Subject: Flat linear servo for pantographs and turnouts

Hello,

We make small components for model railways. Our customers want to raise locomotive pantographs and throw turnouts slowly from an ordinary decoder. We need a flat linear servo with a 4.5 mm stroke, pushing and pulling 1 N. We would sell 10,000 a year.

It has to hide in a locomotive roof or under a baseboard: at most 30 mm along the stroke, 28 mm across it and 12 mm high without its lead, and 15 g with it. A stroke should take no more than 1 s, and the output should return to within 0.5 mm from either side. It must hold its place silently without current, and survive being blocked.

Supply is 4.8 to 6 V, 0.3 A at most. Commands are 1 to 2 ms pulses, through a 300 mm three-core lead with a JR plug. Layouts stand in lofts and cellars, damp at times, at 0 to 40 °C.

The output takes our 0.8 mm steel link wire, which has a square hook 1.7 mm long. Our brackets touch the servo only along its two long sides. From one M2 screw, with x along the stroke and y across it, the other M2 screw is at (21.0, -18.1). Holes for 1.4 mm locating pins, 2 mm deep, are at (17.5, 0.15) and (1.4, -18.9). The wire runs at y = -10.8.

The works cost should stay near 7 euros, for a shop price under 20. Our toolroom builds only tools that open in one straight line, without moving cores. Assembly is by hand at one bench.

Regards,
Purchasing, model railway components

**Design reasoning**

The load is small, 1 N each way, but the height is only 12 mm. The servo must also hold with the current off, so the gearing has to do more than multiply torque. I take X along the stroke and Z upward from the seam between an upper plate and a lower housing.

**From a fast motor to 4.5 mm**

The obvious layout is a screw and nut on the motor. An M2 x 0.4 screw at 1 N needs 1 x 0.4 / 2π = 0.064 mN·m without friction, or about 0.21 at 30% efficiency. A 4 mm coreless motor stalls at about 0.15 on the lowest supply. The screw would therefore need a gearhead as well, plus a linear sensor, and the cost aim speaks against both.

A larger motor does not fit. Under the disc that I come to below, a 6 mm can makes the servo 12.8 mm high. Beside the disc it makes the width 11.9 + 9.9 + 6 + 0.9 = 28.7 mm. So the motor is 4 x 11.25 mm, bought, wound for 5 V with 24 ohms, and it lies along X.

I turn a disc through 180 degrees and let a cam on it move a slider. The cam's throw is 2.45 mm each way, 4.9 mm in all, which leaves 0.4 mm for play. At mid-stroke 1 N asks 1 x 2.45 = 2.45 mN·m without friction. I estimate 3.9 with friction at cam and guides, and the position sensor may drag 2 more: 5.9 mN·m.

One worm stage between motor and disc gives 0.15 x 62 x 0.5 = 4.7 mN·m at stall, which is too little. Two stages give 12 x 31 = 372:1. If gears and bearings pass 26%, as I estimate for fresh grease, the disc has 0.15 x 372 x 0.26 = 14.5 mN·m at stall. The controller holds the motor to 21,000 rpm, which turns the disc at about 340 degrees/s.

The motor carries a single-start brass worm. It drives a 12-tooth acetal wheel on a cross shaft, whose two-start brass worm drives the disc's 62 teeth. All teeth are module 0.3. The load can draw the disc toward the second worm, so I set those centres 0.09 mm wider than the pitch circles.

**Pushing both ways without a spring**

A one-sided cam needs a return spring of at least 1 N, so the motor would push 2 N the other way: 2 x 3.9 + 2 = 9.8 mN·m, over half the stall torque. A pin in a cross-slotted yoke pushes both ways, but at mid-stroke its slot lies across the disc's axis, just where I want an upper pivot.

So the cam is the wall of an eccentric recess, 3.75 to 8.65 mm from the axis. A ring-shaped slider lies in it round the hub, with a round nose at each end. The wall gives the noses' centres a path that measures 10 mm through the axis in every direction. Those centres are 9.85 mm apart, so that scatter between the two mouldings doesn't wedge the slider.

Each nose carries a guide block 2.4 mm wide. The front one runs in a 2.5 mm slot and takes the hook in a 0.8 mm hole. The rear one runs in a groove of the same width. Both guides are where the cam pushes.

**One casting holds pivot, slot and bracket**

A bridge crosses the disc. As a separate piece it would need screws and alignment, so I cast it in one with the plate, in zinc. It holds the disc's upper pivot, the slot and the groove, and the plate holds the bracket's threads and pins. At the output end a lug with an arch lets the link wire out. The wire passes 0.25 mm under the crown, which keeps the hook down. The arch is open below, so the die needs no moving core. The five threads are drilled and tapped afterwards.

The housing is moulded in glass-filled PBT, also in a straight-opening tool. It holds the disc's lower journal, the motor's cradle and the saddles for the cross shaft. Two spigots of the plate enter it and bring the disc's two bearings into line.

The disc is moulded in acetal with a plain rim, and its teeth are hobbed, because their 13.3 degree helix would lock in such a mould. The slider is glass-filled PBT, which takes up little damp. The small wheel is turned from acetal bar and hobbed, and the worms are turned from brass. The steel axle is headed, knurled and ground at the ends. Its knurls grip wheel and worm, each stopped by the collar between them.

**Sensor, board and lead**

A bought potentiometer with a hollow rotor sits on the disc's axis, so gear backlash doesn't falsify its reading. A D-shaped stub turns it, and a crush rib takes up the play. The board lies under the housing and is also the bottom cover, which saves a piece. The lead's three cores are soldered at its output end and held by a bead of epoxy. Two fine wires run from the motor's rear to the board.

**Putting it together**

The motor with its worm is glued into the cradle. The cross shaft drops into its saddles, the disc is twisted into mesh, and the slider and plate follow, all from above. Board and three M1.6 screws come from below. The motor wires are soldered last, then both ends are calibrated. Worms, teeth, bearings, cam and guides get PTFE grease. The same three screws open it for service.

**Check against the brief**

- Stroke 4.5 mm: met at 4.9 mm against a spring that always pulls one way. Against a load that resists both ways, 4.9 - 0.15 - 0.08 = 4.67 mm at drawn sizes, and 4.9 - 0.31 = 4.59 mm with the journals at their loosest. A throw of 2.4 mm would leave 4.49 there and miss by a hair; the larger one costs 0.05 mm of the cam's wall and about 0.1 mN·m of torque. The 0.09 mm to spare must also cover the scatter of disc and slider, so their play is to be measured on the first mouldings.
- Force 1 N each way: 5.9 mN·m needed, 14.5 at stall by estimate. To be tested.
- Stroke within 1 s: 180 / 340 = 0.53 s by calculation. To be tested under load.
- Return within 0.5 mm: 0.15 + 0.08 = 0.23 mm of mechanical play, 0.31 with the loosest journals. The sensor's share is to be tested.
- Size: met, 26.9 x 24.8 x 10.8 mm over lug, bulge and motor belly, where 30 x 28 x 12 is allowed.
- Mass: about 12 g with lead by estimate. To be weighed.
- Holding without current: 1 N reaches the motor as at most 2.45 / 372 = 0.0066 mN·m. Its free current suggests 16 mA x 0.9 = 0.014 of friction. To be tested.
- Current: 5.7 V / 24 ohms = 0.24 A at stall on 6 V, plus 5 mA for the logic. At 0 °C the copper has about 8% less resistance, which makes 0.26 A in all, within the 0.3 A. A sudden reversal at 21,000 rpm would draw more: the motor then adds about 2 V of its own, and 7.7 / 24 = 0.32 A is over the limit. So the controller must let the motor stop before it drives it back. The firmware has yet to learn this, and I won't release the servo until it has; to be tested.
- Blocking: the controller cuts the motor after 0.3 s. To be tested, above all near the stroke ends, where the cam multiplies force most.
- Pulses, lead and JR plug: provided for; the firmware is to be tested.
- Link wire and bracket: met at the given positions, with the 1.7 mm hook in a 1.8 mm block and pins 1.6 mm high for the 2 mm holes. A 0.1 mm blend runs round each pin's foot, and would keep the bracket from lying flat unless its pin holes were chamfered. The brief promises no chamfer, so the plate takes up that blend in a recess round each pin, 0.4 mm wide and 0.15 mm deep. One recess opens into the tapped hole 0.24 mm from its pin, whose screw ends 0.4 mm below the surface.
- Damp and 0 to 40 °C: to be tested.
- Tools: met, no moving cores. Hand assembly: met, since wheel and worm are pressed on the axle before it goes in.
- Cost: not costed. Straight tools, the one-piece plate, the board as cover and the bought motor and sensor serve it, but pieces and bench time must be priced for 10,000 a year against the 7 euros before release.

Some weak spots stay open. The servo depends on its grease: once that has aged, 1 N asks 6.8 of 9.6 mN·m at stall by estimate, and quite dry, I expect it to stall below 1 N. So it needs a regreasing interval, which I have yet to set. The cam's wall is under 0.5 mm thick at its widest reach. I must still work out its strength for an output blocked as it leaves a stroke end, and thicken it if it falls short. The worm teeth touch at points, so wear needs a life test. The windows are open to dust and need a cover, which isn't in the model yet.

design.py (build123d, millimetres) builds the pieces and their assembly, and ends with product, the parts list, where each made piece names the folder of its shop programs. Its other words: bodies: what moves as one, the first standing still; joins: how the copies of a body hold; joints: a tree, each at 0 in the pose drawn; couples: gears, screws, belts and cables; followers: pushed along until they touch; cables: drawn only; order: each copy with the way it comes from, and how far; show: about six seconds of the product at work; stands: false if it is held, hung or bolted down; mounted: what a wall, door or bench holds; pushed: stays until it is moved on; in_place: wound, tied or threaded where it sits; yearly: how many are made in a year; spec: the ratings, loads, sizes and flows of such a product; lead: screwed in along its way; drives: what moves each axis; tools: tool points with their payload; tolerances: datums, sizes and fits that matter, by piece. Part 1 of 2:

FILE: design.py
"""Flat linear servo for model railways, 4.5 mm stroke.

Motor and worm turn a cross shaft, whose worm turns the cam disc (372:1). The wall of the disc's
eccentric recess moves a slider, which the fixed bridge of the guide plate keeps straight. The user's
link wire hooks into the slider, and leaves along the channel and through the lug.
X runs along the stroke, and the disc's axis is Z.
"""
import math

from build123d import *


# ---- Outline that plate, housing and board share
X_BACK, X_FRONT = -11.5, 14.5
Y_FAR, Y_NEAR = 12.9, -9.6
BULGE_R = 11.9
X_CHEEK = -10  # back edge beside the bulge
FAR_CORNER_R, NEAR_CORNER_R, NOOK_R = 1.5, 2, 0.6
DRAFT = 1
ROOT_R = 0.2  # inside corners of the mouldings

# ---- Layers; plate, housing and disc have their origin on the seam
SEAM = 5.9
PLATE_T, HOUSING_H, BOARD_T = 2.4, 2.4, 1.6
BOARD_TOP = SEAM - HOUSING_H
BOARD_Z = BOARD_TOP - BOARD_T

# ---- Gearing: all right-handed, 20 degrees
MODULE, PRESSURE_ANGLE, BACKLASH = 0.3, 20, 0.015  # the backlash comes off each member's teeth
MESH_ROOM = 0.09  # added between disc and cross worm, since the load draws the disc that way
ADDENDUM, DEDENDUM = MODULE, 1.25 * MODULE
WHEEL_TEETH, WHEEL_W, WHEEL_Y = 12, 2.3, 6.95
MOTOR_WORM_D, MOTOR_WORM_STARTS, MOTOR_WORM_L = 2.5, 1, 2.8
CROSS_WORM_D, CROSS_WORM_STARTS, CROSS_WORM_L = 2.6, 2, 3.6
DISC_TEETH, DISC_FACE = 62, 1.4
WHEEL_HELIX = math.degrees(math.asin(MOTOR_WORM_STARTS * MODULE / MOTOR_WORM_D))
DISC_HELIX = math.degrees(math.asin(CROSS_WORM_STARTS * MODULE / CROSS_WORM_D))
WHEEL_PITCH_R = WHEEL_TEETH * MODULE / math.cos(math.radians(WHEEL_HELIX)) / 2
DISC_PITCH_R = DISC_TEETH * MODULE / math.cos(math.radians(DISC_HELIX)) / 2
FIRST_RATIO, SECOND_RATIO = WHEEL_TEETH / MOTOR_WORM_STARTS, DISC_TEETH / CROSS_WORM_STARTS
WORM_CHAMFER, TIP_CHAMFER, BORE_CHAMFER = 0.25, 0.1, 0.05

# ---- Cross shaft: along Y, on the seam. Its ends are alike, and worm and wheel each stop on the collar between them
AXLE_X = DISC_PITCH_R + CROSS_WORM_D / 2 + MESH_ROOM
COLLAR_D, COLLAR_L, AXLE_END_L = 1.3, WHEEL_Y - CROSS_WORM_L / 2, 5.15
AXLE_L, AXLE_Y = COLLAR_L + 2 * AXLE_END_L, CROSS_WORM_L / 2 - AXLE_END_L
AXLE_TIP_D, AXLE_TIP_L = 0.9, 1.25  # journals
# The gears slip over their seats, and only the crests of a straight knurl, rolled up from the seat, grip them. It is drawn plain, at its crests
GEAR_BORE, GEAR_SLIP, KNURL_PRESS, KNURL_L = 1, 0.02, 0.02, 1.5
AXLE_SEAT_D, AXLE_SEAT_L, AXLE_WAY_D, AXLE_END_PLAY = 1, 0.9, 1.5, 0.2
AXLE_CAP_W = 1.4  # the housing alone locates the axle; the plate's wider groove only keeps it down
WORM_ROOM, SADDLE_W = 0.2, 2.6

# ---- Motor: along X, under the wheel
MOTOR_D, MOTOR_L, SHAFT_D, SHAFT_L = 4, 11.25, 0.7, 5.5
MOTOR_X, MOTOR_Y = 7.9, 8.7  # front face and axis
MOTOR_DROP = WHEEL_PITCH_R + MOTOR_WORM_D / 2
MOTOR_Z = SEAM - MOTOR_DROP
CAN_WALL, CAN_END, COIL_D, COIL_L, BUSH_D = 0.3, 1.4, 3.1, 7.8, 0.74
MOTOR_OHMS = 24
# The worm slips over the shaft's knurl and is fixed with retaining compound, so that no press force passes through the motor
SHAFT_KNURL_D, SHAFT_KNURL_L, MOTOR_WORM_BORE = 0.73, 2.4, 0.75
# The can lies on a bare seat at each end and against the cradle's front wall; its glue fills the relief between the seats
CRADLE_SEAT_L, GLUE_LINE, CRADLE_PLAY, POST_GAP = 1.5, 0.05, 0.2, 0.05
TIP_PLAY, TIP_REST_PLAY = 0.15, 0.15  # the motor's own bushes carry the worm; the rest round the shaft's tip catches overloads

# ---- Cam and slider
STROKE = 4.5
CAM_PLAY, JOURNAL_PLAY, GUIDE_PLAY = 0.15, 0.08, 0.1  # off the slider's length, the disc's journals and the slider's blocks
STROKE_RESERVE = 0.4  # covers the cam's and the journals' play; the controller's limits trim the rest
THROW = (STROKE + STROKE_RESERVE) / 2
CAM_MEAN_R, CAM_DEPTH = 6.2, 1
CAM_POSE = -100  # the way that the recess is widest; at 0 the slider is right out
CAM_RANGE = [-180 - CAM_POSE, -CAM_POSE]
DISC_R, DISC_TOP, DISC_EDGE_R = 9.1, 2.2, 0.15
HUB_D, PIVOT_BORE = 2.6, 1.5
WEB_T, SKIRT_R = 0.8, 8.25
CORE_R, CORE_TIP_R = 7.6, 0.5  # crescent that cores out the thick side
THRUST_D, THRUST_Z, JOURNAL_BORE, HUB_GAP = 4.6, 0.3, 3, 0.15  # leaves the disc 0.2 of end play
STUB_D, STUB_FLAT, STUB_END, STUB_PLAY = 2, 0.5, -2, 0.05
STUB_RIB_R, STUB_RIB_CRUSH = 0.2, 0.04  # a crush rib presses the stub's flat on the sensor's, so that they turn without play
STOP_D, STOP_LUG_R, STOP_POST_R, OVERTRAVEL = 1.4, 7.7, 7.3, 5
AXIAL_PLAY, LEAD_IN = 0.1, 0.3
# The slider is the output. A block on its front nose runs in the bridge's slot, and one on its rear nose in a groove under the bridge
SLOT_W, LEDGE_H = 2.5, 0.65
NOSE_R = (SLOT_W - GUIDE_PLAY) / 2
SLIDER_T, SLIDER_HALF_W, SLIDER_ARM_W, BLOCK_BACK, HUB_ROOM_R = 1, 3.5, 1, 4, 1.5
SLIDER_TIP = CAM_MEAN_R - CAM_PLAY / 2
NOSE_X = SLIDER_TIP - NOSE_R
GROOVE_DEPTH, GROOVE_END_ROOM = 0.6, 0.3
SLIDER_X = THROW * math.cos(math.radians(CAM_POSE))
SLIDER_Z = SEAM + DISC_TOP - CAM_DEPTH + AXIAL_PLAY / 2
BLOCK_H = SEAM + PLATE_T + LEDGE_H - SLIDER_Z
REAR_BLOCK_H = SEAM + PLATE_T + GROOVE_DEPTH - AXIAL_PLAY - SLIDER_Z
# Takes the square hook, 1.7 long, of a 0.8 mm steel link wire as a push fit. The wire lies on the block and passes
# 0.25 under the crown of the lug's arch, which keeps the hook down
HOOK_D, HOOK_X = 0.8, (BLOCK_BACK + SLIDER_TIP) / 2

# ---- Guide plate
WINDOW_R, EDGE_R, BLEND_R = 9.5, 0.2, 0.25
GEAR_ROOM_R, GEAR_ROOM_H = 10.2, 1.1
BRIDGE_W, BRIDGE_T, BRIDGE_INSET, BRIDGE_CORNER_R = 12.2, 1.2, 0.25, 0.6
SCALLOP_R = 2.3
RIM_W, RIM_H, RIM_BACK, RIM_CORNER_R = 6.2, 0.4, 0.2, 1.5
CHANNEL_W, CHANNEL_CORNER_R = 4.5, 0.7
SLOT_BACK = 1.4
LUG_T, LUG_H, LUG_DROP, LUG_CORNER_R, ARCH_H = 0.85, 2.5, 0.6, 2.1, 1.7
LUG_LEAN = 3.5  # of its inner face, where the die shuts on itself
WHEEL_WINDOW_L, WHEEL_WINDOW_W, WHEEL_WINDOW_Y = 4.2, 3, 8.1
WHEEL_ROOM_L, WHEEL_ROOM_H = 4.9, 1.4
PINS, PIN_D, PIN_H, PIN_TIP_R = [(7.9, 10.95), (-8.2, -8.1)], 1.4, 1.6, 0.3
PIN_RECESS_W, PIN_RECESS_H = 0.4, 0.15  # takes up the blend round each pin's foot, so that the bracket lies flat
MOUNTS, MOUNT_D = [(-9.6, 10.8), (11.4, -7.3)], 2  # M2
SCREWS, SCREW_D = [(-7.85, -9.8), (-9.55, 7.4), (12.8, 4.05)], 1.6  # M1.6
MOUNT_CHAMFER = 0.1
COARSE_PITCH = {MOUNT_D: 0.4, SCREW_D: 0.35}
SPIGOTS, SPIGOT_D, SPIGOT_H, SPIGOT_PLAY = SCREWS[:2], 2.5, 1.3, 0.1  # they bring the disc's two bearings into line
POST_X, POST_D = 7.1, 1.5  # stands just over the motor, should its glue let go

# ---- Gear housing
WALL, FLOOR_T, TRAY_DEPTH = 0.9, 0.8, 1
TROUGH_Y, TROUGH_DEPTH, TROUGH_CORNER_R = 5.75, 4, 0.5
TROUGH_BACK, BELLY_BACK, BELLY_FRONT = -5.8, -4.2, 13.4
SHELF_DEPTH = TROUGH_DEPTH - FLOOR_T
WIRE_WAY_W = 2.6
DECK_R, DECK_TOP = 6.4, 0.25  # the deck lies close under the disc and keeps it from tipping
NEST_PLAY, NEST_RIB_W = 0.05, 0.8  # four ribs under the deck centre the sensor on the disc's bearing
BOSS_D, SMALL_BOSS_D, SCREW_HOLE_D = 4, 3.3, 1.8
SOLDER_ROOM_W = 1.6  # window in the floor, over the lead's solder joints

# ---- Board, sensor and screws
BOARD_END_Y, BOARD_INSET, BOARD_GAP, BOARD_CORNER_R = 3.4, 0.15, 0.3, 0.5
BOARD_HOLE_D = 2  # wide, so that the board follows the sensor into its nest
SENSOR_W, SENSOR_H, SENSOR_CORNER_R, ROTOR_D, ROTOR_FLOAT = 8, 1.6, 1, 3.6, 0.1
SENSOR_LEGS, LEG_W, LEG_L, LEG_T = [(-2.5, -4.5), (0, -4.5), (2.5, -4.5)], 0.8, 1.2, 0.2
SENSOR_ANCHORS = [(-4.2, 2.3), (4.2, 2.3)]  # solder tabs
SCREW_L, SCREW_HEAD_D, SCREW_HEAD_H = 6, 2.8, 0.85  # JCIS 10-70 class 3
MOTOR_PADS, MOTOR_WIRE_SPAN, MOTOR_WIRE_DROP = [(-8, 9.9), (-8, 11.6)], 1.2, 1.2

# ---- Lead and plug, both bought; JR servo socket, 2.54 mm pitch for 0.64 mm square pins
CORE_D, MOTOR_WIRE_D, PITCH = 1, 0.4, 2.54
LEAD_Y = -1.3
LEAD_PAD_X = 8.6
CORE_WAY_D = 1.05
LEAD_Z = BOARD_Z - CORE_WAY_D / 2 - AXIAL_PLAY / 2
ANCHOR_X, ANCHOR_L, ANCHOR_W, ANCHOR_H = 11.9, 2.6, 7.4, 1.6
PLUG_AT, PLUG_TURN = (16.95, 23.5, 0), -4.5
PLUG_L, PLUG_W, PLUG_H, PLUG_CORNER_R, GRIP_L, GRIP_STEP = 14.3, 7.8, 2.8, 0.4, 5, 0.12
PLUG_WINDOW, TONGUE_L, TONGUE_W, TONGUE_T = (6.5, 10.5), 2.3, 1.3, 0.4
CAVITY_W, PLUG_FACE_T, MOUTH_W, PIN_WAY_W = 1.8, 0.8, 1.9, 0.9
CONTACT_W, CONTACT_T, CONTACT_TAB_L, BARREL_BACK = 1.6, 0.2, 1, 1.5
PLUG_PLACE = Location(PLUG_AT, (0, 0, PLUG_TURN))

ON_BASE = (Align.CENTER, Align.CENTER, Align.MIN)


def level(z):
    return Plane.XY.offset(z)


def across_x(x, y=0, z=0):
    """A sketch plane square to X; its own x is Y and its own y is Z."""
    return Plane((x, y, z), x_dir=(0, 1, 0), z_dir=(1, 0, 0))


def across_y(y, x=0, z=0):
    """A sketch plane square to Y, which extrudes toward +Y."""
    return Plane((x, y, z), x_dir=(0, 0, 1), z_dir=(0, 1, 0))


def polar(r, degrees):
    return r * math.cos(math.radians(degrees)), r * math.sin(math.radians(degrees))


def panel(x0, x1, y0, y1, r=0):
    """A rectangle between two corners."""
    with BuildSketch() as sketch:
        with Locations(((x0 + x1) / 2, (y0 + y1) / 2)):
            RectangleRounded(x1 - x0, y1 - y0, r) if r else Rectangle(x1 - x0, y1 - y0)
    return sketch.sketch


def corner(sketch, point):
    return sketch.vertices().sort_by_distance((*point, 0))[0]


def edges_at(part, z):
    return part.edges().filter_by(Plane.XY).filter_by_position(Axis.Z, z - 0.001, z + 0.001)


def outline(inset=0):
    """The plan of the body: a rectangle that bulges round the disc."""
    back, front, far, near, cheek, bulge = X_BACK + inset, X_FRONT - inset, Y_FAR - inset, Y_NEAR + inset, X_CHEEK + inset, BULGE_R - inset
    nooks = (math.sqrt(bulge**2 - near**2), near), (cheek, -math.sqrt(back**2 - cheek**2))
    with BuildSketch() as plan:
        with BuildLine():
            Polyline(nooks[0], (front, near), (front, far), (back, far), (back, 0))
            RadiusArc((back, 0), nooks[1], back)
            Polyline(nooks[1], (cheek, -bulge), (0, -bulge))
            RadiusArc((0, -bulge), nooks[0], -bulge)
        make_face()
        fillet([corner(plan, p) for p in ((back, far), (front, far))], FAR_CORNER_R - inset)
        fillet([corner(plan, p) for p in ((front, near), (cheek, -bulge))], NEAR_CORNER_R - inset)
        fillet([corner(plan, p) for p in nooks], NOOK_R)
    return plan.sketch


def axle_way(width=0):
    """The axle's two seats, round in the housing and drawn out to a width in the plate, with the free way between them."""
    with BuildPart() as way:
        with BuildSketch(across_y(AXLE_Y - AXLE_END_PLAY / 2, AXLE_X)):
            SlotOverall(width, AXLE_SEAT_D, rotation=90) if width else Circle(AXLE_SEAT_D / 2)
        extrude(amount=AXLE_L + AXLE_END_PLAY)
        with BuildSketch(across_y(AXLE_Y + AXLE_SEAT_L, AXLE_X)):
            Circle(AXLE_WAY_D / 2)
        extrude(amount=AXLE_L - 2 * AXLE_SEAT_L)
    return way.part


def lug_back():
    return Plane((X_FRONT, 0, PLATE_T), x_dir=(0, 1, 0), z_dir=(math.cos(math.radians(LUG_LEAN)), 0, -math.sin(math.radians(LUG_LEAN))))


def arch(length=LUG_T):
    """The opening in the lug, open below, that the link wire passes."""
    with BuildPart() as opening:
        with BuildSketch(across_x(X_FRONT, 0, PLATE_T + ARCH_H - SLOT_W / 2)):
            Circle(SLOT_W / 2)
            Rectangle(SLOT_W, ARCH_H + LUG_DROP, align=(Align.CENTER, Align.MAX))
        extrude(amount=length)
    return opening.part


def foot(wall, z, x0):
    """The lowest part of a wall that stands on level z, with the blend round it, from x0 to just short of the lug end."""
    with BuildPart() as blend:
        with BuildSketch(level(z)):
            Rectangle(4 * X_FRONT, 4 * Y_FAR)
        ground = extrude(amount=-BLEND_R)
        add(wall)
        fillet([e for e in edges_at(blend, z) if e.length < ground.bounding_box().size.Y / 1.5], BLEND_R)
        with BuildSketch(level(z)):
            add(panel(x0, X_FRONT - 2 * BRIDGE_INSET, -Y_FAR, Y_FAR))
        extrude(amount=BLEND_R, mode=Mode.INTERSECT)
    return blend.part


def groove_plan():
    """The groove under the bridge, in which the slider's rear block runs."""
    end = NOSE_X + THROW + GROOVE_END_ROOM
    with BuildSketch() as plan:
        add(panel(-end, -SLOT_BACK, -SLOT_W / 2, SLOT_W / 2))
        with Locations((-end, 0)):
            Circle(SLOT_W / 2)
    return plan.sketch


def make_guide_plate(tapped=True):
    bridge_top = PLATE_T + BRIDGE_T
    worm_room = CROSS_WORM_D / 2 + ADDENDUM + WORM_ROOM
    with BuildPart() as bridge:
        with BuildSketch(level(PLATE_T)) as plan:
            Circle(-X_BACK - BRIDGE_INSET)
            add(panel(0, X_FRONT - BRIDGE_INSET, -BULGE_R, BULGE_R))
            Rectangle(3 * X_FRONT, BRIDGE_W, mode=Mode.INTERSECT)
            with Locations(MOUNTS[1]):
                Circle(SCALLOP_R, mode=Mode.SUBTRACT)
            fillet([corner(plan, (x, y)) for x in (X_BACK, X_FRONT) for y in (-BRIDGE_W / 2, BRIDGE_W / 2)], BRIDGE_CORNER_R)
        extrude(amount=BRIDGE_T, taper=2 * DRAFT)
        fillet(bridge.edges().group_by(Axis.Z)[-1], EDGE_R / 2)
    with BuildPart() as rim:
        with BuildSketch(level(bridge_top)) as plan:
            add(panel(RIM_BACK, X_FRONT, -RIM_W / 2, RIM_W / 2))
            fillet(plan.vertices().group_by(Axis.X)[0], RIM_CORNER_R)
        extrude(amount=RIM_H)
        fillet(rim.edges().group_by(Axis.Z)[-1].sort_by(Axis.X)[:-1], EDGE_R / 2)
    with BuildPart() as lug:
        with BuildSketch(across_x(X_FRONT)) as face:
            add(panel(-RIM_W / 2, RIM_W / 2, PLATE_T - LUG_DROP, PLATE_T + LUG_H))
            fillet(face.vertices().group_by(Axis.Y)[-1], LUG_CORNER_R)
        extrude(amount=LUG_T)
        fillet(lug.edges().group_by(Axis.X)[-1].sort_by(Axis.Z)[1:], EDGE_R)
    with BuildPart() as plate:
        extrude(outline(), PLATE_T, taper=DRAFT)
        fillet(plate.edges().group_by(Axis.Z)[-1], EDGE_R)
        add(foot(bridge.part, PLATE_T, -WINDOW_R))
        # Window and room for the disc
        with BuildSketch():
            Circle(WINDOW_R + PLATE_T * math.tan(math.radians(DRAFT)))
        extrude(amount=PLATE_T + BLEND_R, taper=DRAFT, mode=Mode.SUBTRACT)
        with BuildSketch():
            Circle(GEAR_ROOM_R)
        extrude(amount=GEAR_ROOM_H, taper=3 * DRAFT, mode=Mode.SUBTRACT)
        # Bridge, rim and lug are cast in one with the plate; the rim runs on over the edge of the pivot's hole
        add(bridge.part)
        add(foot(rim.part, bridge_top, X_BACK))
        Hole(PIVOT_BORE / 2)
        add(rim.part)
        with BuildSketch(level(PLATE_T)):
            add(groove_plan())
        extrude(amount=GROOVE_DEPTH, mode=Mode.SUBTRACT)
        with BuildSketch(level(PLATE_T - LUG_DROP)):
            add(panel(X_FRONT - 2 * BRIDGE_INSET, X_FRONT, -RIM_W / 2, RIM_W / 2))
        extrude(amount=LUG_DROP + BRIDGE_T)
        add(lug.part)
        add(arch(), mode=Mode.SUBTRACT)
        # Channel, and in it the slot that guides the slider's block
        with BuildSketch(level(PLATE_T + LEDGE_H)) as plan:
            add(panel(SLOT_BACK, X_FRONT, -CHANNEL_W / 2, CHANNEL_W / 2))
            fillet(plan.vertices().group_by(Axis.X)[0], CHANNEL_CORNER_R)
        extrude(amount=LUG_H, mode=Mode.SUBTRACT)
        with BuildSketch(level(PLATE_T)):
            add(panel(SLOT_BACK, X_FRONT, -SLOT_W / 2, SLOT_W / 2))
        extrude(amount=LEDGE_H, mode=Mode.SUBTRACT)
        with BuildSketch(lug_back()):
            for width, above in ((SLOT_W, 0), (CHANNEL_W, LEDGE_H), (2 * RIM_W, BRIDGE_T + RIM_H)):
                add(panel(-width / 2, width / 2, above / math.cos(math.radians(LUG_LEAN)), 2 * LUG_H))
        extrude(amount=LUG_T, dir=(-1, 0, 0), mode=Mode.SUBTRACT)
        # Room for the cross shaft, and the window over its wheel
        add(axle_way(AXLE_CAP_W), mode=Mode.SUBTRACT)
        with BuildSketch(across_y(0, AXLE_X)):
            SlotCenterToCenter(WORM_ROOM, 2 * worm_room, rotation=90)
        extrude(amount=CROSS_WORM_L / 2 + 2 * WORM_ROOM, both=True, mode=Mode.SUBTRACT)
        with BuildSketch():
            with Locations((AXLE_X, WHEEL_WINDOW_Y)):
                RectangleRounded(WHEEL_ROOM_L, WHEEL_WINDOW_W + 2 * WORM_ROOM, 2 * EDGE_R)
        extrude(amount=WHEEL_ROOM_H, taper=2 * DRAFT, mode=Mode.SUBTRACT)
        with BuildSketch(level(WHEEL_ROOM_H)):
            with Locations((AXLE_X, WHEEL_WINDOW_Y)):
                RectangleRounded(WHEEL_WINDOW_L, WHEEL_WINDOW_W, EDGE_R)
        extrude(amount=PLATE_T - WHEEL_ROOM_H, taper=DRAFT, mode=Mode.SUBTRACT)
        # Locating pins above, each in its recess; spigots and the motor's post below
        with BuildSketch(level(PLATE_T)):
            with Locations(*PINS):
                Circle(PIN_D / 2 + PIN_RECESS_W)
        extrude(amount=-PIN_RECESS_H, mode=Mode.SUBTRACT)
        with BuildSketch(level(PLATE_T - PIN_RECESS_H)):
            with Locations(*PINS):
                Circle(PIN_D / 2)
        extrude(amount=PIN_RECESS_H + PIN_H, taper=2 * DRAFT)
        for z, radius in ((PLATE_T + PIN_H, PIN_TIP_R), (PLATE_T - PIN_RECESS_H, EDGE_R / 2)):
            fillet([e for e in edges_at(plate, z) if e.is_closed and e.length < 4 * PIN_D], radius)
        with BuildSketch():
            with Locations(*SPIGOTS):
                Circle(SPIGOT_D / 2)
        extrude(amount=-SPIGOT_H)
        chamfer(plate.edges().group_by(Axis.Z)[0], LEAD_IN / 2)
        with BuildSketch():
            with Locations((POST_X, MOTOR_Y)):
                Circle(POST_D / 2)
        extrude(amount=-(MOTOR_DROP - MOTOR_D / 2 - POST_GAP), taper=2 * DRAFT)
        if tapped:
            with Locations(*SCREWS):
                Hole(SCREW_D / 2)
            with Locations(*[(x, y, PLATE_T) for x, y in MOUNTS]):
                CounterSinkHole(MOUNT_D / 2, MOUNT_D / 2 + MOUNT_CHAMFER, counter_sink_angle=90)
    return plate.part


def plate_threads():
    """Place, size and mouth level of each tapped hole."""
    holes = [(p, MOUNT_D) for p in MOUNTS] + [(p, SCREW_D) for p in SCREWS]
    return [(p, d, PLATE_T + BRIDGE_T * (abs(p[1]) < BRIDGE_W / 2)) for p, d in holes]


def trough_plan():
    """The plan of the motor trough, running on past the body's far side."""
    return panel(TROUGH_BACK, X_FRONT, TROUGH_Y, Y_FAR + WALL, TROUGH_CORNER_R)


def stop_post_angles():
    contact = math.degrees(math.acos((STOP_LUG_R**2 + STOP_POST_R**2 - STOP_D**2) / (2 * STOP_LUG_R * STOP_POST_R)))
    return [OVERTRAVEL + contact, -180 - OVERTRAVEL - contact]


def make_gear_housing():
    floor_under = TRAY_DEPTH + FLOOR_T
    motor_back = MOTOR_X - MOTOR_L - CRADLE_PLAY
    worm_room = CROSS_WORM_D / 2 + ADDENDUM + WORM_ROOM
    with BuildPart() as nest_rib:
        with BuildSketch(Plane.XZ) as side:
            add(panel((SENSOR_W + NEST_PLAY) / 2, DECK_R - FLOOR_T / 2, -floor_under, DECK_TOP - FLOOR_T))
            chamfer(corner(side, (0, -floor_under)), LEAD_IN)
        extrude(amount=NEST_RIB_W / 2, both=True)
    with BuildPart() as housing:
        # Tray with its floor at half height, and the trough for the motor
        with BuildSketch():
            Rectangle(4 * X_FRONT, 4 * Y_FAR)
        extrude(amount=-HOUSING_H)
        with BuildSketch(level(-HOUSING_H)):
            add(outline(WALL))
            add(trough_plan(), mode=Mode.SUBTRACT)
        extrude(amount=HOUSING_H - floor_under, mode=Mode.SUBTRACT)
        fillet(edges_at(housing, -floor_under), ROOT_R)
        extrude(trough_plan(), -TROUGH_DEPTH)
        extrude(outline(WALL), -TRAY_DEPTH, taper=DRAFT, mode=Mode.SUBTRACT)
        fillet(edges_at(housing, -TRAY_DEPTH), ROOT_R)
        with BuildSketch():
            with Locations(*SPIGOTS):
                Circle(BOSS_D / 2)
            with Locations(SCREWS[2]):
                Circle(SMALL_BOSS_D / 2)
        extrude(amount=-HOUSING_H)
        extrude(outline(), -TROUGH_DEPTH, taper=DRAFT, mode=Mode.INTERSECT)
        with BuildSketch(across_x(BELLY_BACK, MOTOR_Y, -MOTOR_DROP)):
            Circle(MOTOR_Z)
            add(panel(-MOTOR_Z, MOTOR_Z, MOTOR_DROP - TROUGH_DEPTH, MOTOR_Z), mode=Mode.SUBTRACT)
        extrude(amount=BELLY_FRONT - BELLY_BACK)
        with BuildSketch():
            add(panel(TROUGH_BACK + WALL, X_FRONT - WALL, TROUGH_Y + FLOOR_T, Y_FAR - WALL, FAR_CORNER_R - WALL))
        extrude(amount=-SHELF_DEPTH, taper=DRAFT, mode=Mode.SUBTRACT)
        fillet(edges_at(housing, -SHELF_DEPTH), ROOT_R)
        # Cradle of the motor with its glue relief, room for its worm, rest for the shaft's tip, and the way out for its wires
        for x0, x1, r in (
            (motor_back, MOTOR_X, MOTOR_D / 2),
            (MOTOR_X - MOTOR_L + CRADLE_SEAT_L, MOTOR_X - CRADLE_SEAT_L, MOTOR_D / 2 + GLUE_LINE),
            (MOTOR_X, AXLE_X, SHAFT_D),
            (MOTOR_X + WALL, BELLY_FRONT - FLOOR_T, MOTOR_WORM_D / 2 + ADDENDUM + WORM_ROOM),
            (AXLE_X, MOTOR_X + SHAFT_L + TIP_PLAY, (SHAFT_D + TIP_REST_PLAY) / 2),
        ):
            with BuildSketch(across_x(x0, MOTOR_Y, -MOTOR_DROP)):
                Circle(r)
            extrude(amount=x1 - x0, mode=Mode.SUBTRACT)
        extrude(wire_way(), -SEAM, mode=Mode.SUBTRACT)
        # Deck over the sensor, with the disc's bearing, its two stops and the sensor's nest
        with BuildSketch(level(-TRAY_DEPTH)):
            Circle(DECK_R)
            for angle in stop_post_angles():
                SlotCenterPoint(polar(DECK_R, angle), polar(STOP_POST_R, angle), STOP_D)
        extrude(amount=TRAY_DEPTH + DECK_TOP)
        with BuildSketch(level(-floor_under)):
            Circle(DECK_R - FLOOR_T)
        extrude(amount=TRAY_DEPTH + DECK_TOP, taper=DRAFT, mode=Mode.SUBTRACT)
        fillet(edges_at(housing, DECK_TOP - FLOOR_T), ROOT_R)
        with Locations((0, 0, DECK_TOP)):
            CounterSinkHole(JOURNAL_BORE / 2, (JOURNAL_BORE + LEAD_IN) / 2, counter_sink_angle=90)
        with PolarLocations(0, 4):
            add(nest_rib.part)
        # Saddles of the cross shaft
        with BuildSketch(level(-TRAY_DEPTH)):
            add(panel(AXLE_X - SADDLE_W / 2, AXLE_X + SADDLE_W / 2, AXLE_Y - WALL, AXLE_Y + AXLE_SEAT_L, TROUGH_CORNER_R / 2))
        extrude(amount=TRAY_DEPTH)
        with BuildSketch(level(-SHELF_DEPTH)):
            add(panel(AXLE_X - SADDLE_W / 2, AXLE_X + SADDLE_W / 2, AXLE_Y + AXLE_L - AXLE_SEAT_L, Y_FAR - WALL / 2, TROUGH_CORNER_R / 2))
        extrude(amount=SHELF_DEPTH, taper=DRAFT / 2)
        add(axle_way(), mode=Mode.SUBTRACT)
        with BuildSketch():
            with Locations((AXLE_X, 0)):
                RectangleRounded(2 * worm_room, CROSS_WORM_L + 4 * WORM_ROOM, TROUGH_CORNER_R)
        extrude(amount=-floor_under, mode=Mode.SUBTRACT)
        # Room for the lead's clipped ends and their solder
        with BuildSketch(level(-TRAY_DEPTH)):
            with Locations((LEAD_PAD_X, LEAD_Y)):
                SlotCenterToCenter(2 * PITCH, SOLDER_ROOM_W, rotation=90)
        extrude(amount=-FLOOR_T, mode=Mode.SUBTRACT)
        # Seats of the plate's spigots, one of them long, and the screws' ways
        with BuildSketch():
            with Locations(SPIGOTS[0]):
                SlotCenterToCenter(2 * SPIGOT_PLAY, SPIGOT_D + SPIGOT_PLAY, rotation=90)
            with Locations(SPIGOTS[1]):
                Circle((SPIGOT_D + SPIGOT_PLAY) / 2)
        extrude(amount=-SPIGOT_H - AXIAL_PLAY, mode=Mode.SUBTRACT)
        with Locations(*SCREWS):
            Hole(SCREW_HOLE_D / 2)
    return housing.part


def wire_way():
    return panel(TROUGH_BACK + WALL + AXIAL_PLAY, MOTOR_X - MOTOR_L - CRADLE_PLAY, MOTOR_Y - WIRE_WAY_W / 2, MOTOR_Y + WIRE_WAY_W / 2)


def helical_teeth(teeth, pitch_r, helix, width):
    """A right-handed involute gear about Z, centred on z = 0, where a tooth points along X."""
    pressure = math.atan(math.tan(math.radians(PRESSURE_ANGLE)) / math.cos(math.radians(helix)))
    base_r, root_r, tip_r = pitch_r * math.cos(pressure), pitch_r - DEDENDUM, pitch_r + ADDENDUM

    def half_tooth(r):
        roll = math.acos(min(base_r / r, 1))
        return math.degrees(math.pi / 2 / teeth - BACKLASH / 2 / pitch_r + math.tan(pressure) - pressure - math.tan(roll) + roll)

    with BuildSketch() as section:
        with BuildLine():
            for k in range(teeth):
                at, after = k * 360 / teeth, (k + 1) * 360 / teeth
                rising = [polar(r, at - half_tooth(r)) for r in (root_r, pitch_r, tip_r)]
                falling = [polar(r, at + half_tooth(r)) for r in (tip_r, pitch_r, root_r)]
                ThreePointArc(*rising)
                RadiusArc(rising[-1], falling[0], -tip_r)
                ThreePointArc(*falling)
                RadiusArc(falling[-1], polar(root_r, after - half_tooth(root_r)), -root_r)
        make_face()
    twist = math.degrees(math.tan(math.radians(helix)) / pitch_r)
    with BuildPart() as gear:
        loft([Location((0, 0, z), (0, 0, twist * z)) * section.face() for z in (-width / 2, 0, width / 2)])
    return gear.part


def cam_wall():
    """The recess: the path of a nose's centre, equally wide in every direction, grown by the nose's radius."""
    points = []
    for angle in range(0, 360, 10):
        r, slope = CAM_MEAN_R - NOSE_R + polar(THROW, angle)[0], polar(THROW, angle)[1]
        points.append(Vector(polar(r, angle)) + Vector(polar(NOSE_R, angle + math.degrees(math.atan2(slope, r)))))
    with BuildSketch() as recess:
        with BuildLine():
            Spline(*points, periodic=True)
        make_face()
    return recess.sketch


def stub_section(play=0):
    with BuildSketch() as section:
        Circle((STUB_D - play) / 2)
        add(panel(STUB_FLAT, STUB_D, -STUB_D, STUB_D), mode=Mode.SUBTRACT)
    return section.sketch


def make_cam_disc(hobbed=True):
    floor = DISC_TOP - CAM_DEPTH
    web_under = floor - WEB_T
    journal_end = DECK_TOP - FLOOR_T
    with BuildPart() as rib:
        with BuildSketch():
            Circle(STUB_RIB_R)
        extrude(amount=STUB_END + LEAD_IN - journal_end)
        chamfer(rib.edges().group_by(Axis.Z)[0], TIP_CHAMFER)
    with BuildPart() as disc:
        if hobbed:
            add(helical_teeth(DISC_TEETH, DISC_PITCH_R, DISC_HELIX, DISC_FACE))
        else:
            Cylinder(DISC_PITCH_R + ADDENDUM, DISC_FACE)
        with BuildSketch(level(DISC_FACE / 2)):
            Circle(DISC_R)
        extrude(amount=DISC_TOP - DISC_FACE / 2, taper=DRAFT)
        fillet(disc.edges().group_by(Axis.Z)[-1], DISC_EDGE_R)
        with BuildSketch(level(floor)):
            add(cam_wall())
        extrude(amount=CAM_DEPTH, mode=Mode.SUBTRACT)
        chamfer(edges_at(disc, DISC_TOP).filter_by(GeomType.BSPLINE), TIP_CHAMFER)
        # Cored out from below, with the stop lug left standing
        with BuildSketch(level(-DISC_FACE / 2)):
            Circle(SKIRT_R)
            SlotCenterPoint((SKIRT_R, 0), (STOP_LUG_R, 0), STOP_D, mode=Mode.SUBTRACT)
        extrude(amount=web_under + DISC_FACE / 2, mode=Mode.SUBTRACT)
        fillet(edges_at(disc, web_under), ROOT_R)
        with BuildSketch(level(web_under)) as crescent:
            Circle(SKIRT_R - 1.5 * ROOT_R)
            with Locations((THROW, 0)):
                Circle(CORE_R, mode=Mode.SUBTRACT)
            fillet([v for v in crescent.vertices() if abs(v.Y) > THROW], CORE_TIP_R)
        extrude(amount=DISC_TOP - WEB_T - web_under, taper=DRAFT, mode=Mode.SUBTRACT)
        fillet(edges_at(disc, DISC_TOP - WEB_T), ROOT_R)
        # Spindle: journal, thrust shoulder, hub and pivot
        with BuildSketch(Plane.XZ):
            journal_r, pivot_r, tip = (JOURNAL_BORE - JOURNAL_PLAY) / 2, (PIVOT_BORE - JOURNAL_PLAY) / 2, LEAD_IN / 2
            hub_top, pivot_top = PLATE_T - HUB_GAP, PLATE_T + BRIDGE_T - 2 * AXIAL_PLAY
            Polygon(
                (0, journal_end), (journal_r - tip, journal_end), (journal_r, journal_end + tip), (journal_r, THRUST_Z),
                (THRUST_D / 2, THRUST_Z), (THRUST_D / 2, floor), (HUB_D / 2, floor), (HUB_D / 2, hub_top), (pivot_r, hub_top),
                (pivot_r, pivot_top - tip), (pivot_r - tip, pivot_top), (0, pivot_top), align=None,
            )
        revolve(axis=Axis.Z)
        # D-shaped stub that turns the sensor, and its crush rib, which tapers out toward the tip
        with BuildSketch(level(STUB_END)):
            add(stub_section(STUB_PLAY))
        extrude(amount=journal_end - STUB_END)
        chamfer(disc.edges().group_by(Axis.Z)[0], LEAD_IN)
        with Locations((STUB_RIB_R - STUB_D / 2 - STUB_RIB_CRUSH, 0, journal_end)):
            add(rib.part)
    return disc.part


def lozenge(middle_r, end_r, end_x):
    """The hull of a large circle at the origin and a smaller one on each side of it."""
    flank = math.degrees(math.acos((middle_r - end_r) / end_x))
    (waist_x, waist_y), (nose_x, nose_y) = polar(middle_r, flank), polar(end_r, flank)
    with BuildSketch() as hull:
        with BuildLine():
            ThreePointArc((-waist_x, waist_y), (0, middle_r), (waist_x, waist_y))
            Line((waist_x, waist_y), (end_x + nose_x, nose_y))
            ThreePointArc((end_x + nose_x, nose_y), (end_x + end_r, 0), (end_x + nose_x, -nose_y))
            Line((end_x + nose_x, -nose_y), (waist_x, -waist_y))
            ThreePointArc((waist_x, -waist_y), (0, -middle_r), (-waist_x, -waist_y))
            Line((-waist_x, -waist_y), (-end_x - nose_x, -nose_y))
            ThreePointArc((-end_x - nose_x, -nose_y), (-end_x - end_r, 0), (-end_x - nose_x, nose_y))
            Line((-end_x - nose_x, nose_y), (-waist_x, waist_y))
        make_face()
    return hull.sketch


def make_slider(drilled=True):
    """A ring round the hub, in the cam's recess, with a nose toward each side of it and a guide block on each nose."""
    with BuildSketch() as block:
        with Locations((NOSE_X, 0)):
            Circle(NOSE_R)
        Rectangle(2 * NOSE_X, 2 * NOSE_R, mode=Mode.SUBTRACT)
        add(panel(BLOCK_BACK, NOSE_X, -NOSE_R, NOSE_R))
    with BuildPart() as slider:
        with BuildSketch():
            add(lozenge(SLIDER_HALF_W, NOSE_R, NOSE_X))
            add(lozenge(SLIDER_HALF_W - SLIDER_ARM_W, HUB_ROOM_R, BLOCK_BACK - HUB_ROOM_R), mode=Mode.SUBTRACT)
        extrude(amount=SLIDER_T)
        for turn, height in ((180, REAR_BLOCK_H), (0, BLOCK_H)):
            with BuildSketch():
                add(block.sketch, rotation=turn)
            extrude(amount=height)
            chamfer(slider.edges().group_by(Axis.Z)[-1], TIP_CHAMFER)
        if drilled:
            with Locations((HOOK_X, 0, BLOCK_H)):
                CounterSinkHole(HOOK_D / 2, HOOK_D / 2 + TIP_CHAMFER, counter_sink_angle=90)
    return slider.part


def worm_thread(pitch_d, starts):
    """Lead, flank angle, and the groove's width at its root, all in a plane through the axis."""
    slant = math.cos(math.asin(starts * MODULE / pitch_d))
    pitch, flank = round(math.pi * MODULE / slant, 3), math.tan(math.radians(PRESSURE_ANGLE))
    return starts * pitch, PRESSURE_ANGLE, pitch / 2 + BACKLASH - 2 * DEDENDUM * flank


def worm(pitch_d, starts, length, bore):
    """A right-handed worm about Z, centred on z = 0, where a groove lies toward X."""
    lead, flank, root_w = worm_thread(pitch_d, starts)
    root_r, tip_r, half = pitch_d / 2 - DEDENDUM, pitch_d / 2 + ADDENDUM, length / 2
    mouth_r = tip_r + TIP_CHAMFER
    mouth_w = root_w + 2 * (mouth_r - root_r) * math.tan(math.radians(flank))
    with BuildPart() as groove:
        with BuildLine() as path:
            Helix(lead, lead, root_r)
        with BuildSketch(Plane.XZ):
            Polygon((root_r, -root_w / 2), (mouth_r, -mouth_w / 2), (mouth_r, mouth_w / 2), (root_r, root_w / 2), align=None)
        sweep(path=path.line, is_frenet=True)
    with BuildPart() as blank:
        with Locations(Rot(0, 0, 45)):
            Cylinder(tip_r, length)
        chamfer(blank.edges().filter_by(GeomType.CIRCLE), WORM_CHAMFER)
        turns = math.ceil((half + mouth_w / 2) * starts / lead)
        for k in range(-turns - starts + 1, turns):
            with Locations((0, 0, k * lead / starts)):
                add(groove.part, mode=Mode.SUBTRACT)
        with Locations((0, 0, half)):
            CounterSinkHole(bore / 2, bore / 2 + BORE_CHAMFER, counter_sink_angle=90)
    return blank.part


def make_motor_worm():
    return worm(MOTOR_WORM_D, MOTOR_WORM_STARTS, MOTOR_WORM_L, MOTOR_WORM_BORE)


def make_cross_worm():
    return worm(CROSS_WORM_D, CROSS_WORM_STARTS, CROSS_WORM_L, GEAR_BORE)


def make_worm_wheel():
    with BuildPart() as wheel:
        add(helical_teeth(WHEEL_TEETH, WHEEL_PITCH_R, WHEEL_HELIX, WHEEL_W))
        with Locations((0, 0, WHEEL_W / 2)):
            CounterSinkHole(GEAR_BORE / 2, GEAR_BORE / 2 + BORE_CHAMFER, counter_sink_angle=90)
    return wheel.part


def axle_profile():
    """Radius and height from one end to the other: at each end of the collar a knurl, a seat with its lead-in, and a journal."""
    tip, seat, crest = AXLE_TIP_D / 2, (GEAR_BORE - GEAR_SLIP) / 2, (GEAR_BORE + KNURL_PRESS) / 2
    knurl = AXLE_END_L - KNURL_L
    half = [(0, 0), (tip - TIP_CHAMFER, 0), (tip, TIP_CHAMFER), (tip, AXLE_TIP_L), (seat, AXLE_TIP_L + LEAD_IN),
            (seat, knurl - TIP_CHAMFER), (crest, knurl), (crest, AXLE_END_L), (COLLAR_D / 2, AXLE_END_L)]
    return half + [(r, AXLE_L - z) for r, z in reversed(half)]


def make_axle():
    with BuildPart() as axle:
        with BuildSketch(Plane.XZ):
            Polygon(*axle_profile(), align=None)
        revolve(axis=Axis.Z)
    return axle.part


def make_motor_stator():
    """The can with its two bushes; the shaft leaves the face at z = 0."""
    with BuildPart() as can:
        with BuildSketch():
            Circle(MOTOR_D / 2)
        extrude(amount=-MOTOR_L)
        chamfer(can.edges().filter_by(GeomType.CIRCLE), TIP_CHAMFER)
        with BuildSketch(level(-CAN_END)):
            Circle(MOTOR_D / 2 - CAN_WALL)
        extrude(amount=2 * CAN_END - MOTOR_L, mode=Mode.SUBTRACT)
        Hole(BUSH_D / 2, MOTOR_L - CAN_WALL)
    return can.part


def make_motor_rotor():
    """Coil and shaft, with the raised knurl that centres the worm and keys its compound."""
    with BuildPart() as rotor:
        with BuildSketch(level(2 * CAN_WALL - MOTOR_L)):
            Circle(SHAFT_D / 2)
        extrude(amount=MOTOR_L - 2 * CAN_WALL + SHAFT_L)
        chamfer(rotor.edges().group_by(Axis.Z)[-1], TIP_CHAMFER)
        with Locations((0, 0, -MOTOR_L / 2)):
            Cylinder(COIL_D / 2, COIL_L)
        with Locations((0, 0, AXLE_X - MOTOR_X)):
            Cylinder(SHAFT_KNURL_D / 2, SHAFT_KNURL_L)
    return rotor.part


def make_sensor_body():
    with BuildPart() as body:
        with BuildSketch():
            RectangleRounded(SENSOR_W, SENSOR_W, SENSOR_CORNER_R)
        extrude(amount=SENSOR_H)
        with BuildSketch():
            with Locations(*SENSOR_LEGS, *SENSOR_ANCHORS):
                Rectangle(LEG_W, LEG_L)
        extrude(amount=LEG_T)
        Hole(ROTOR_D / 2 + ROTOR_FLOAT)
        with Locations((0, 0, SENSOR_H / 2)):
            Cylinder(ROTOR_D / 2 + WALL + ROTOR_FLOAT, SENSOR_H / 4 + AXIAL_PLAY, mode=Mode.SUBTRACT)
    return body.part


def make_sensor_rotor():
    with BuildPart() as rotor:
        with Locations((0, 0, SENSOR_H / 2)):
            Cylinder(ROTOR_D / 2, SENSOR_H - 2 * AXIAL_PLAY)
            Cylinder(ROTOR_D / 2 + WALL, SENSOR_H / 4)
        extrude(stub_section(), SENSOR_H, mode=Mode.SUBTRACT)
        chamfer(rotor.faces().sort_by(Axis.Z)[-1].inner_wires()[0].edges(), TIP_CHAMFER)
    return rotor.part


def board_plan():
    """The body's outline less the motor trough; the two screws next to its edge sit in open notches."""
    (rear_x, rear_y), (screw_x, screw_y) = SCREWS[1:]
    notch_x, side_y, back_x = screw_x - BOARD_HOLE_D / 2, TROUGH_Y - BOARD_GAP, TROUGH_BACK - BOARD_GAP
    with BuildSketch() as plan:
        with Locations((BOARD_INSET, 0)):
            add(outline(BOARD_INSET))
        add(panel(back_x, 2 * X_FRONT, side_y, 2 * Y_FAR), mode=Mode.SUBTRACT)
        add(panel(notch_x, 2 * X_FRONT, screw_y, 2 * Y_FAR), mode=Mode.SUBTRACT)
        add(panel(screw_x, 2 * X_FRONT, BOARD_END_Y, 2 * Y_FAR), mode=Mode.SUBTRACT)
        add(panel(2 * X_BACK, rear_x, rear_y - BOARD_HOLE_D / 2, rear_y + BOARD_HOLE_D / 2), mode=Mode.SUBTRACT)
        with Locations(*SCREWS):
            Circle(BOARD_HOLE_D / 2, mode=Mode.SUBTRACT)
        fillet([corner(plan, p) for p in ((back_x, Y_FAR), (back_x, side_y), (notch_x, side_y))], BOARD_CORNER_R)
    return plan.sketch


def make_servo_board():
    with BuildPart() as board:
        extrude(board_plan(), BOARD_T)
    return board.part


def make_stack_screw():
    with BuildPart() as screw:
        Cylinder(SCREW_HEAD_D / 2, SCREW_HEAD_H, align=ON_BASE)
        fillet(screw.edges().group_by(Axis.Z)[-1], SCREW_HEAD_H / 2)
        with BuildSketch():
            Circle(SCREW_D / 2)
        extrude(amount=-SCREW_L)
        chamfer(screw.edges().group_by(Axis.Z)[0], EDGE_R)
        for turn in (0, 90):
            with BuildSketch(level(SCREW_HEAD_H)):
                Rectangle(SCREW_D, SCREW_D / 4, rotation=turn)
            extrude(amount=-SCREW_HEAD_H, taper=8, mode=Mode.SUBTRACT)
    return screw.part


def make_lead_anchor():
    """A bead of adhesive over the three cores; it hangs from z = 0."""
    with BuildPart() as bead:
        with BuildSketch():
            RectangleRounded(ANCHOR_L, ANCHOR_W, CORE_D)
        extrude(amount=-ANCHOR_H)
        fillet(bead.edges().group_by(Axis.Z)[0], CORE_D / 2)
        with BuildSketch(across_x(0, 0, LEAD_Z - BOARD_Z)):
            with GridLocations(PITCH, 0, 3, 1):
                Circle(CORE_WAY_D / 2)
        extrude(amount=ANCHOR_L, both=True, mode=Mode.SUBTRACT)
    return bead.part


def make_plug_housing():
    """Wires enter at x = 0; the axis of the middle socket is X."""
    top, (window_back, window_front) = PLUG_H / 2 - GRIP_STEP, PLUG_WINDOW
    tongue_tip = window_back + TONGUE_L
    with BuildPart() as plug:
        with BuildSketch() as plan:
            add(panel(0, PLUG_L, GRIP_STEP - PLUG_W / 2, PLUG_W / 2 - GRIP_STEP))
            fillet(plan.vertices().group_by(Axis.X)[-1], PLUG_CORNER_R)
        extrude(amount=top, both=True)
        with BuildSketch(across_x(0)):
            RectangleRounded(PLUG_W, PLUG_H, GRIP_STEP)
        extrude(amount=GRIP_L)
        with BuildSketch(across_x(0)):
            with GridLocations(PITCH, 0, 3, 1):
                Rectangle(CAVITY_W, CAVITY_W)
        extrude(amount=PLUG_L - PLUG_FACE_T, mode=Mode.SUBTRACT)
        with BuildSketch(across_x(PLUG_L)):
            with GridLocations(PITCH, 0, 3, 1):
                Rectangle(MOUTH_W, MOUTH_W)
        extrude(amount=(PIN_WAY_W - MOUTH_W) / 2, taper=45, mode=Mode.SUBTRACT)
        with BuildSketch(across_x(PLUG_L)):
            with GridLocations(PITCH, 0, 3, 1):
                Rectangle(PIN_WAY_W, PIN_WAY_W)
        extrude(amount=-PLUG_FACE_T, mode=Mode.SUBTRACT)
        # Window over the contacts, and the three tongues that latch them
        with BuildSketch(Plane.XZ):
            Polygon(
                (window_back, top), (window_back, top - TONGUE_T), (tongue_tip, top - TONGUE_T), (tongue_tip + TONGUE_T, top - 2 * TONGUE_T),
                (window_front - TONGUE_T, top - 2 * TONGUE_T), (window_front, top - TONGUE_T), (window_front, top), align=None,
            )
        extrude(amount=PLUG_W, both=True, mode=Mode.SUBTRACT)
        for y in (-PITCH, 0, PITCH):
            with BuildSketch(Plane.XZ.offset(y)):
                Polygon(
                    (window_back, top), (window_back, top - TONGUE_T), (tongue_tip - 2 * TONGUE_T, top - TONGUE_T), (tongue_tip - TONGUE_T / 2, top - 2 * TONGUE_T),
                    (tongue_tip, top - 2 * TONGUE_T), (tongue_tip, top - TONGUE_T), (tongue_tip - TONGUE_T, top), align=None,
                )
            extrude(amount=TONGUE_W / 2, both=True)
    return plug.part


def make_socket_contact():
    """In the plug's coordinates: crimp barrel, open channel, latching tab and socket box."""
    tab_back, front = PLUG_WINDOW[0] + TONGUE_L + AXIAL_PLAY, PLUG_L - PLUG_FACE_T - AXIAL_PLAY / 2
    half = CONTACT_W / 2
    with BuildPart() as contact:
        with BuildSketch(across_x(BARREL_BACK)):
            RectangleRounded(CONTACT_W, CONTACT_W, CONTACT_T)
            Rectangle(CONTACT_W - 2 * CONTACT_T, CONTACT_W - 2 * CONTACT_T, mode=Mode.SUBTRACT)
        extrude(amount=front - BARREL_BACK)
        with BuildSketch(Plane.XZ):
            add(panel(GRIP_L, tab_back, 0, half))
            add(panel(tab_back + CONTACT_TAB_L, tab_back + CONTACT_TAB_L + CONTACT_T, half / 2, half))
        extrude(amount=half, both=True, mode=Mode.SUBTRACT)
    return contact.part


def run(points, first=None, last=None):
    """A cable's way through these points, each with its heading."""
    points = [Vector(p) for p in points]
    ways = [(b - a).normalized() for a, b in zip(points, points[1:])]
    ways = [Vector(first or ways[0]), *((a + b).normalized() for a, b in zip(ways, ways[1:])), Vector(last or ways[-1])]
    return [["frame", [round(v, 2) for v in p], [round(v, 2) for v in way]] for p, way in zip(points, ways)]

# The ribbon's middle core, as x, y, z and the ribbon's roll; about 300 mm from the board to the plug
RIBBON = [
    (36, -8.5, 1.3, -45), (43, -22, 0.6, 0), (39, -41, 0.6, 0), (22, -55, 0.6, 0), (-4, -61, 0.6, 0), (-29, -53, 0.6, 0), (-45, -34, 0.6, 0),
    (-50, -10, 0.6, 0), (-50.2, 11, 1, 10), (-50, 19.3, 1.3, 25), (-47.3, 24.4, 1.4, 55), (-43, 26.9, 1.5, 80), (-37.6, 28.6, 1.6, 98),
    (-31.1, 29.1, 1.7, 120), (-23.7, 28.1, 1.7, 136), (-15.3, 27.3, 1.7, 144), (-7.4, 25.2, 1.7, 149), (-1.7, 24.2, 1.5, 153), (3.1, 24.4, 1.4, 157), (10.5, 23.8, 1.4, 163),
]
# Where the cores part near the servo: signal, supply, ground
TAILS = [
    [(17.4, -2.3, 2.2), (20.4, -1.7, 2.7), (23.8, -1.8, 2.7), (28.6, -3, 2.4)],
    [(17.6, -0.2, 1.4), (21, -0.7, 1.6), (24, -1.6, 1.6), (28.5, -3.2, 1.4)],
    [(17.2, 0.9, 0.8), (20.6, -0.1, 0.6), (23.8, -1.2, 0.6), (28.7, -2.6, 0.6)],
]
# Where they fan out into the plug: x along it, and their spacing
FAN = [(-2.8, 1.3), (0, 2.2), (GRIP_L, PITCH)]
LEAD_PADS = [(LEAD_PAD_X, LEAD_Y + k * PITCH) for k in (-1, 0, 1)]


def lead_core(k):
    """Core 0 is the signal, 1 the supply and 2 ground."""
    side, (pad_x, pad_y) = k - 1, LEAD_PADS[k]
    points = [(pad_x, pad_y, LEAD_Z), (X_FRONT - 1, pad_y, LEAD_Z), *TAILS[k]]
    for _, (x, y, z), (dx, dy, _), roll in ((*p, r[3]) for p, r in zip(run([r[:3] for r in RIBBON]), RIBBON)):
        flat, rise = polar(side * CORE_D, roll)
        points.append((x - dy * flat, y + dx * flat, z + rise))
    points += [(PLUG_PLACE * Pos(x, -side * spread, PLUG_H / 2)).position for x, spread in FAN]
    return run(points, (1, 0, 0), (*polar(1, PLUG_TURN), 0))


def motor_wire(k):
    y, z, (pad_x, pad_y) = MOTOR_Y + (k - 0.5) * MOTOR_WIRE_SPAN, MOTOR_Z - MOTOR_WIRE_DROP, MOTOR_PADS[k]
    return run([(MOTOR_X - MOTOR_L, y, z), (TROUGH_BACK + WALL, y, z), (pad_x, pad_y, BOARD_Z - MOTOR_WIRE_D / 2)], (-1, 0, 0))


if __name__ == "__main__":
    on_seam = Pos(0, 0, SEAM)
    along_y = Rot(-90, 0, 0)
    motor_place = Pos(MOTOR_X, MOTOR_Y, MOTOR_Z) * Rot(0, 90, 0)
    wheel_turn = 180 / WHEEL_TEETH - math.degrees((MOTOR_Y - WHEEL_Y - WHEEL_W / 2) * math.tan(math.radians(WHEEL_HELIX)) / WHEEL_PITCH_R)
    screw, contact = make_stack_screw(), make_socket_contact()
    assembly = Compound(children=[
        on_seam * make_guide_plate(),  # Guide plate-1
        on_seam * make_gear_housing(),  # Gear housing-1
        on_seam * Rot(0, 0, CAM_POSE) * make_cam_disc(),  # Cam disc-1
        Pos(SLIDER_X, 0, SLIDER_Z) * make_slider(),  # Slider-1
        Pos(AXLE_X, AXLE_Y, SEAM) * along_y * make_axle(),  # Axle-1
        Pos(AXLE_X, 0, SEAM) * along_y * Rot(0, 0, -CAM_POSE * SECOND_RATIO) * make_cross_worm(),  # Cross worm-1
        Pos(AXLE_X, WHEEL_Y + WHEEL_W / 2, SEAM) * along_y * Rot(0, 0, wheel_turn) * make_worm_wheel(),  # Worm wheel-1
        motor_place * make_motor_stator(),  # Motor stator-1
        motor_place * make_motor_rotor(),  # Motor rotor-1
        motor_place * Pos(0, 0, AXLE_X - MOTOR_X) * Rot(180, 0, 0) * make_motor_worm(),  # Motor worm-1
        Pos(0, 0, BOARD_Z) * make_servo_board(),  # Servo board-1
        Pos(0, 0, BOARD_TOP) * make_sensor_body(),  # Position sensor-1
        Pos(0, 0, BOARD_TOP) * Rot(0, 0, CAM_POSE) * make_sensor_rotor(),  # Sensor rotor-1
        *[Pos(x, y, BOARD_Z) * Rot(180, 0, 0) * screw for x, y in SCREWS],  # Stack screw
        Pos(ANCHOR_X, LEAD_Y, BOARD_Z) * make_lead_anchor(),  # Lead anchor-1
        PLUG_PLACE * Pos(0, 0, PLUG_H / 2) * make_plug_housing(),  # Plug housing-1
        *[PLUG_PLACE * Pos(0, k * PITCH, PLUG_H / 2) * contact for k in (-1, 0, 1)],  # Socket contact
    ])

MOTOR = f"coreless DC motor {MOTOR_D} x {MOTOR_L} mm, wound for 5 V (6 V at most), {MOTOR_OHMS} ohm, 0.9 mNm/A, 49000 rpm and 16 mA free, stall 0.17 mNm, knurled {SHAFT_D} mm shaft"
SENSOR = "rotary position sensor, potentiometer with a floating hollow rotor, 5 kOhm, 330 degrees, drag 2 mNm at most, 8 x 8 x 1.6 mm"
GREASE = "plastic-safe synthetic grease with PTFE"
HOOK_AT = [SLIDER_X + HOOK_X, 0, SLIDER_Z + BLOCK_H]
BLUE_GREY = "#93a3bd plastic"
CONTACTS = [f"Socket contact-{k}" for k in (1, 2, 3)]
UP, DOWN = [0, 0, 1], [0, 0, -1]
SHAFT_BAND, BORE_BAND = [-0.04, 0.03], [-0.03, 0.04]

product = {
    "name": "Model railway linear servo",
    "yearly": 10000,
    "pieces": {
        "Guide plate": {"folder": "guide_plate", "material": "zinc", "finish": "zinc",
                        "threads": [{"male": False, "d": d, "pitch": COARSE_PITCH[d], "from": [*p, top], "to": [*p, -SPIGOT_H * (p in SPIGOTS)]} for p, d, top in plate_threads()]},
        "Gear housing": {"folder": "gear_housing", "material": "PBT-GF30", "finish": BLUE_GREY},
        "Cam disc": {"folder": "cam_disc", "material": "acetal (POM)", "finish": BLUE_GREY},
        "Slider": {"folder": "slider", "material": "PBT-GF30", "finish": BLUE_GREY},
        "Cross worm": {"folder": "cross_worm", "material": "brass C360", "finish": "brass"},
        "Worm wheel": {"folder": "worm_wheel", "material": "acetal (POM)", "finish": "black plastic"},
        "Motor worm": {"folder": "motor_worm", "material": "brass C360", "finish": "brass"},
        "Servo board": {"folder": "servo_board", "material": "FR4", "finish": "#3f7d45 plastic"},
        "Axle": {"folder": "axle", "material": "stainless steel 304", "finish": "stainless steel"},
        "Motor stator": {"bought": MOTOR, "material": "steel", "finish": "nickel", "grams": 0.55},
        "Motor rotor": {"bought": MOTOR, "material": "steel", "finish": "copper", "grams": 0.12},
        "Position sensor": {"bought": SENSOR, "material": "PBT", "finish": "black plastic", "grams": 0.15},
        "Sensor rotor": {"bought": SENSOR, "material": "PBT", "finish": "white plastic", "grams": 0.03},
        "Stack screw": {"bought": "precision pan head screw M1.6 x 6, JCIS 10-70 class 3, cross recess, thread lock", "material": "steel", "finish": "blackened steel", "grams": 0.11,
                        "threads": [{"male": True, "d": SCREW_D, "pitch": COARSE_PITCH[SCREW_D], "from": [0, 0, 0], "to": [0, 0, -SCREW_L]}]},
        "Lead anchor": {"bought": "epoxy resin, a poured bead as the lead's strain relief", "material": "epoxy resin", "finish": "light grey resin", "grams": 0.02},
        "Plug housing": {"bought": "JR servo plug housing, 3 ways, 2.54 mm pitch", "material": "PA6", "finish": "black plastic", "grams": 0.2},
        "Socket contact": {"bought": "crimp socket contact for JR plug, gold-flashed, 22-28 AWG, 3 A", "material": "phosphor bronze", "finish": "gold", "grams": 0.07},
    },
    "bodies": {
        "frame": ["Guide plate-1"],
        "cam": ["Cam disc-1", "Sensor rotor-1"],
        "slider": ["Slider-1"],
        "cross shaft": ["Axle-1", "Cross worm-1", "Worm wheel-1"],
        "rotor": ["Motor rotor-1", "Motor worm-1"],
    },
    "joins": [
        ["Motor worm-1", "Motor rotor-1", "glue"],
        ["Cross worm-1", "Axle-1", "press"],
        ["Worm wheel-1", "Axle-1", "press"],
        ["Motor stator-1", "Gear housing-1", "glue"],
        ["Position sensor-1", "Servo board-1", "solder"],
        ["Lead anchor-1", "Servo board-1", "glue"],
        *[[c, "Plug housing-1", "snap"] for c in CONTACTS],
    ],
    "joints": [
        {"name": "cam", "type": "hinge", "on": "frame", "moves": "cam", "at": [0, 0, SEAM], "axis": UP, "range": CAM_RANGE},
        # Against a load that resists both ways, the play of cam and journals leaves 4.7 mm of the cam's 4.9
        {"name": "stroke", "type": "slide", "on": "frame", "moves": "slider", "at": HOOK_AT, "axis": [1, 0, 0],
         "range": [-THROW - SLIDER_X, THROW - SLIDER_X]},
        {"name": "cross shaft", "type": "hinge", "on": "frame", "moves": "cross shaft", "at": [AXLE_X, 0, SEAM], "axis": [0, 1, 0]},
        {"name": "rotor", "type": "hinge", "on": "frame", "moves": "rotor", "at": [MOTOR_X, MOTOR_Y, MOTOR_Z], "axis": [1, 0, 0]},
    ],
    "couples": [
        {"follows": "cross shaft", "drive": "cam", "ratio": -SECOND_RATIO, "between": ["Cross worm-1", "Cam disc-1"], "starts": CROSS_WORM_STARTS},
        {"follows": "rotor", "drive": "cross shaft", "ratio": FIRST_RATIO, "between": ["Motor worm-1", "Worm wheel-1"]},
    ],
    "followers": [{"joint": "stroke", "between": ["Slider-1", "Cam disc-1"], "pushed": True}],
    # On the lowest supply, 4.45 V behind the diode, the motor stalls at 0.15 mNm, its brushes' friction taken off. Greased (friction 0.1),
    # worms and bearings pass 26% through 372:1: 7.2 mNm at half that torque, where the cam can make 345 degrees/s, and 14.4 at stall.
    # 1 N asks 3.9 mNm either way at the worst angle, and the sensor up to 2: 5.9 in all. With aged grease (0.15) it asks 6.8, of 9.6 at stall.
    "drives": [{"joint": "cam", "by": ["Motor stator-1", "Motor rotor-1"], "rated": 0.0072, "peak": 0.0144, "speed": 340}],
    "tools": [{"on": "Slider-1", "at": HOOK_AT, "payload_kg": 0.1}],
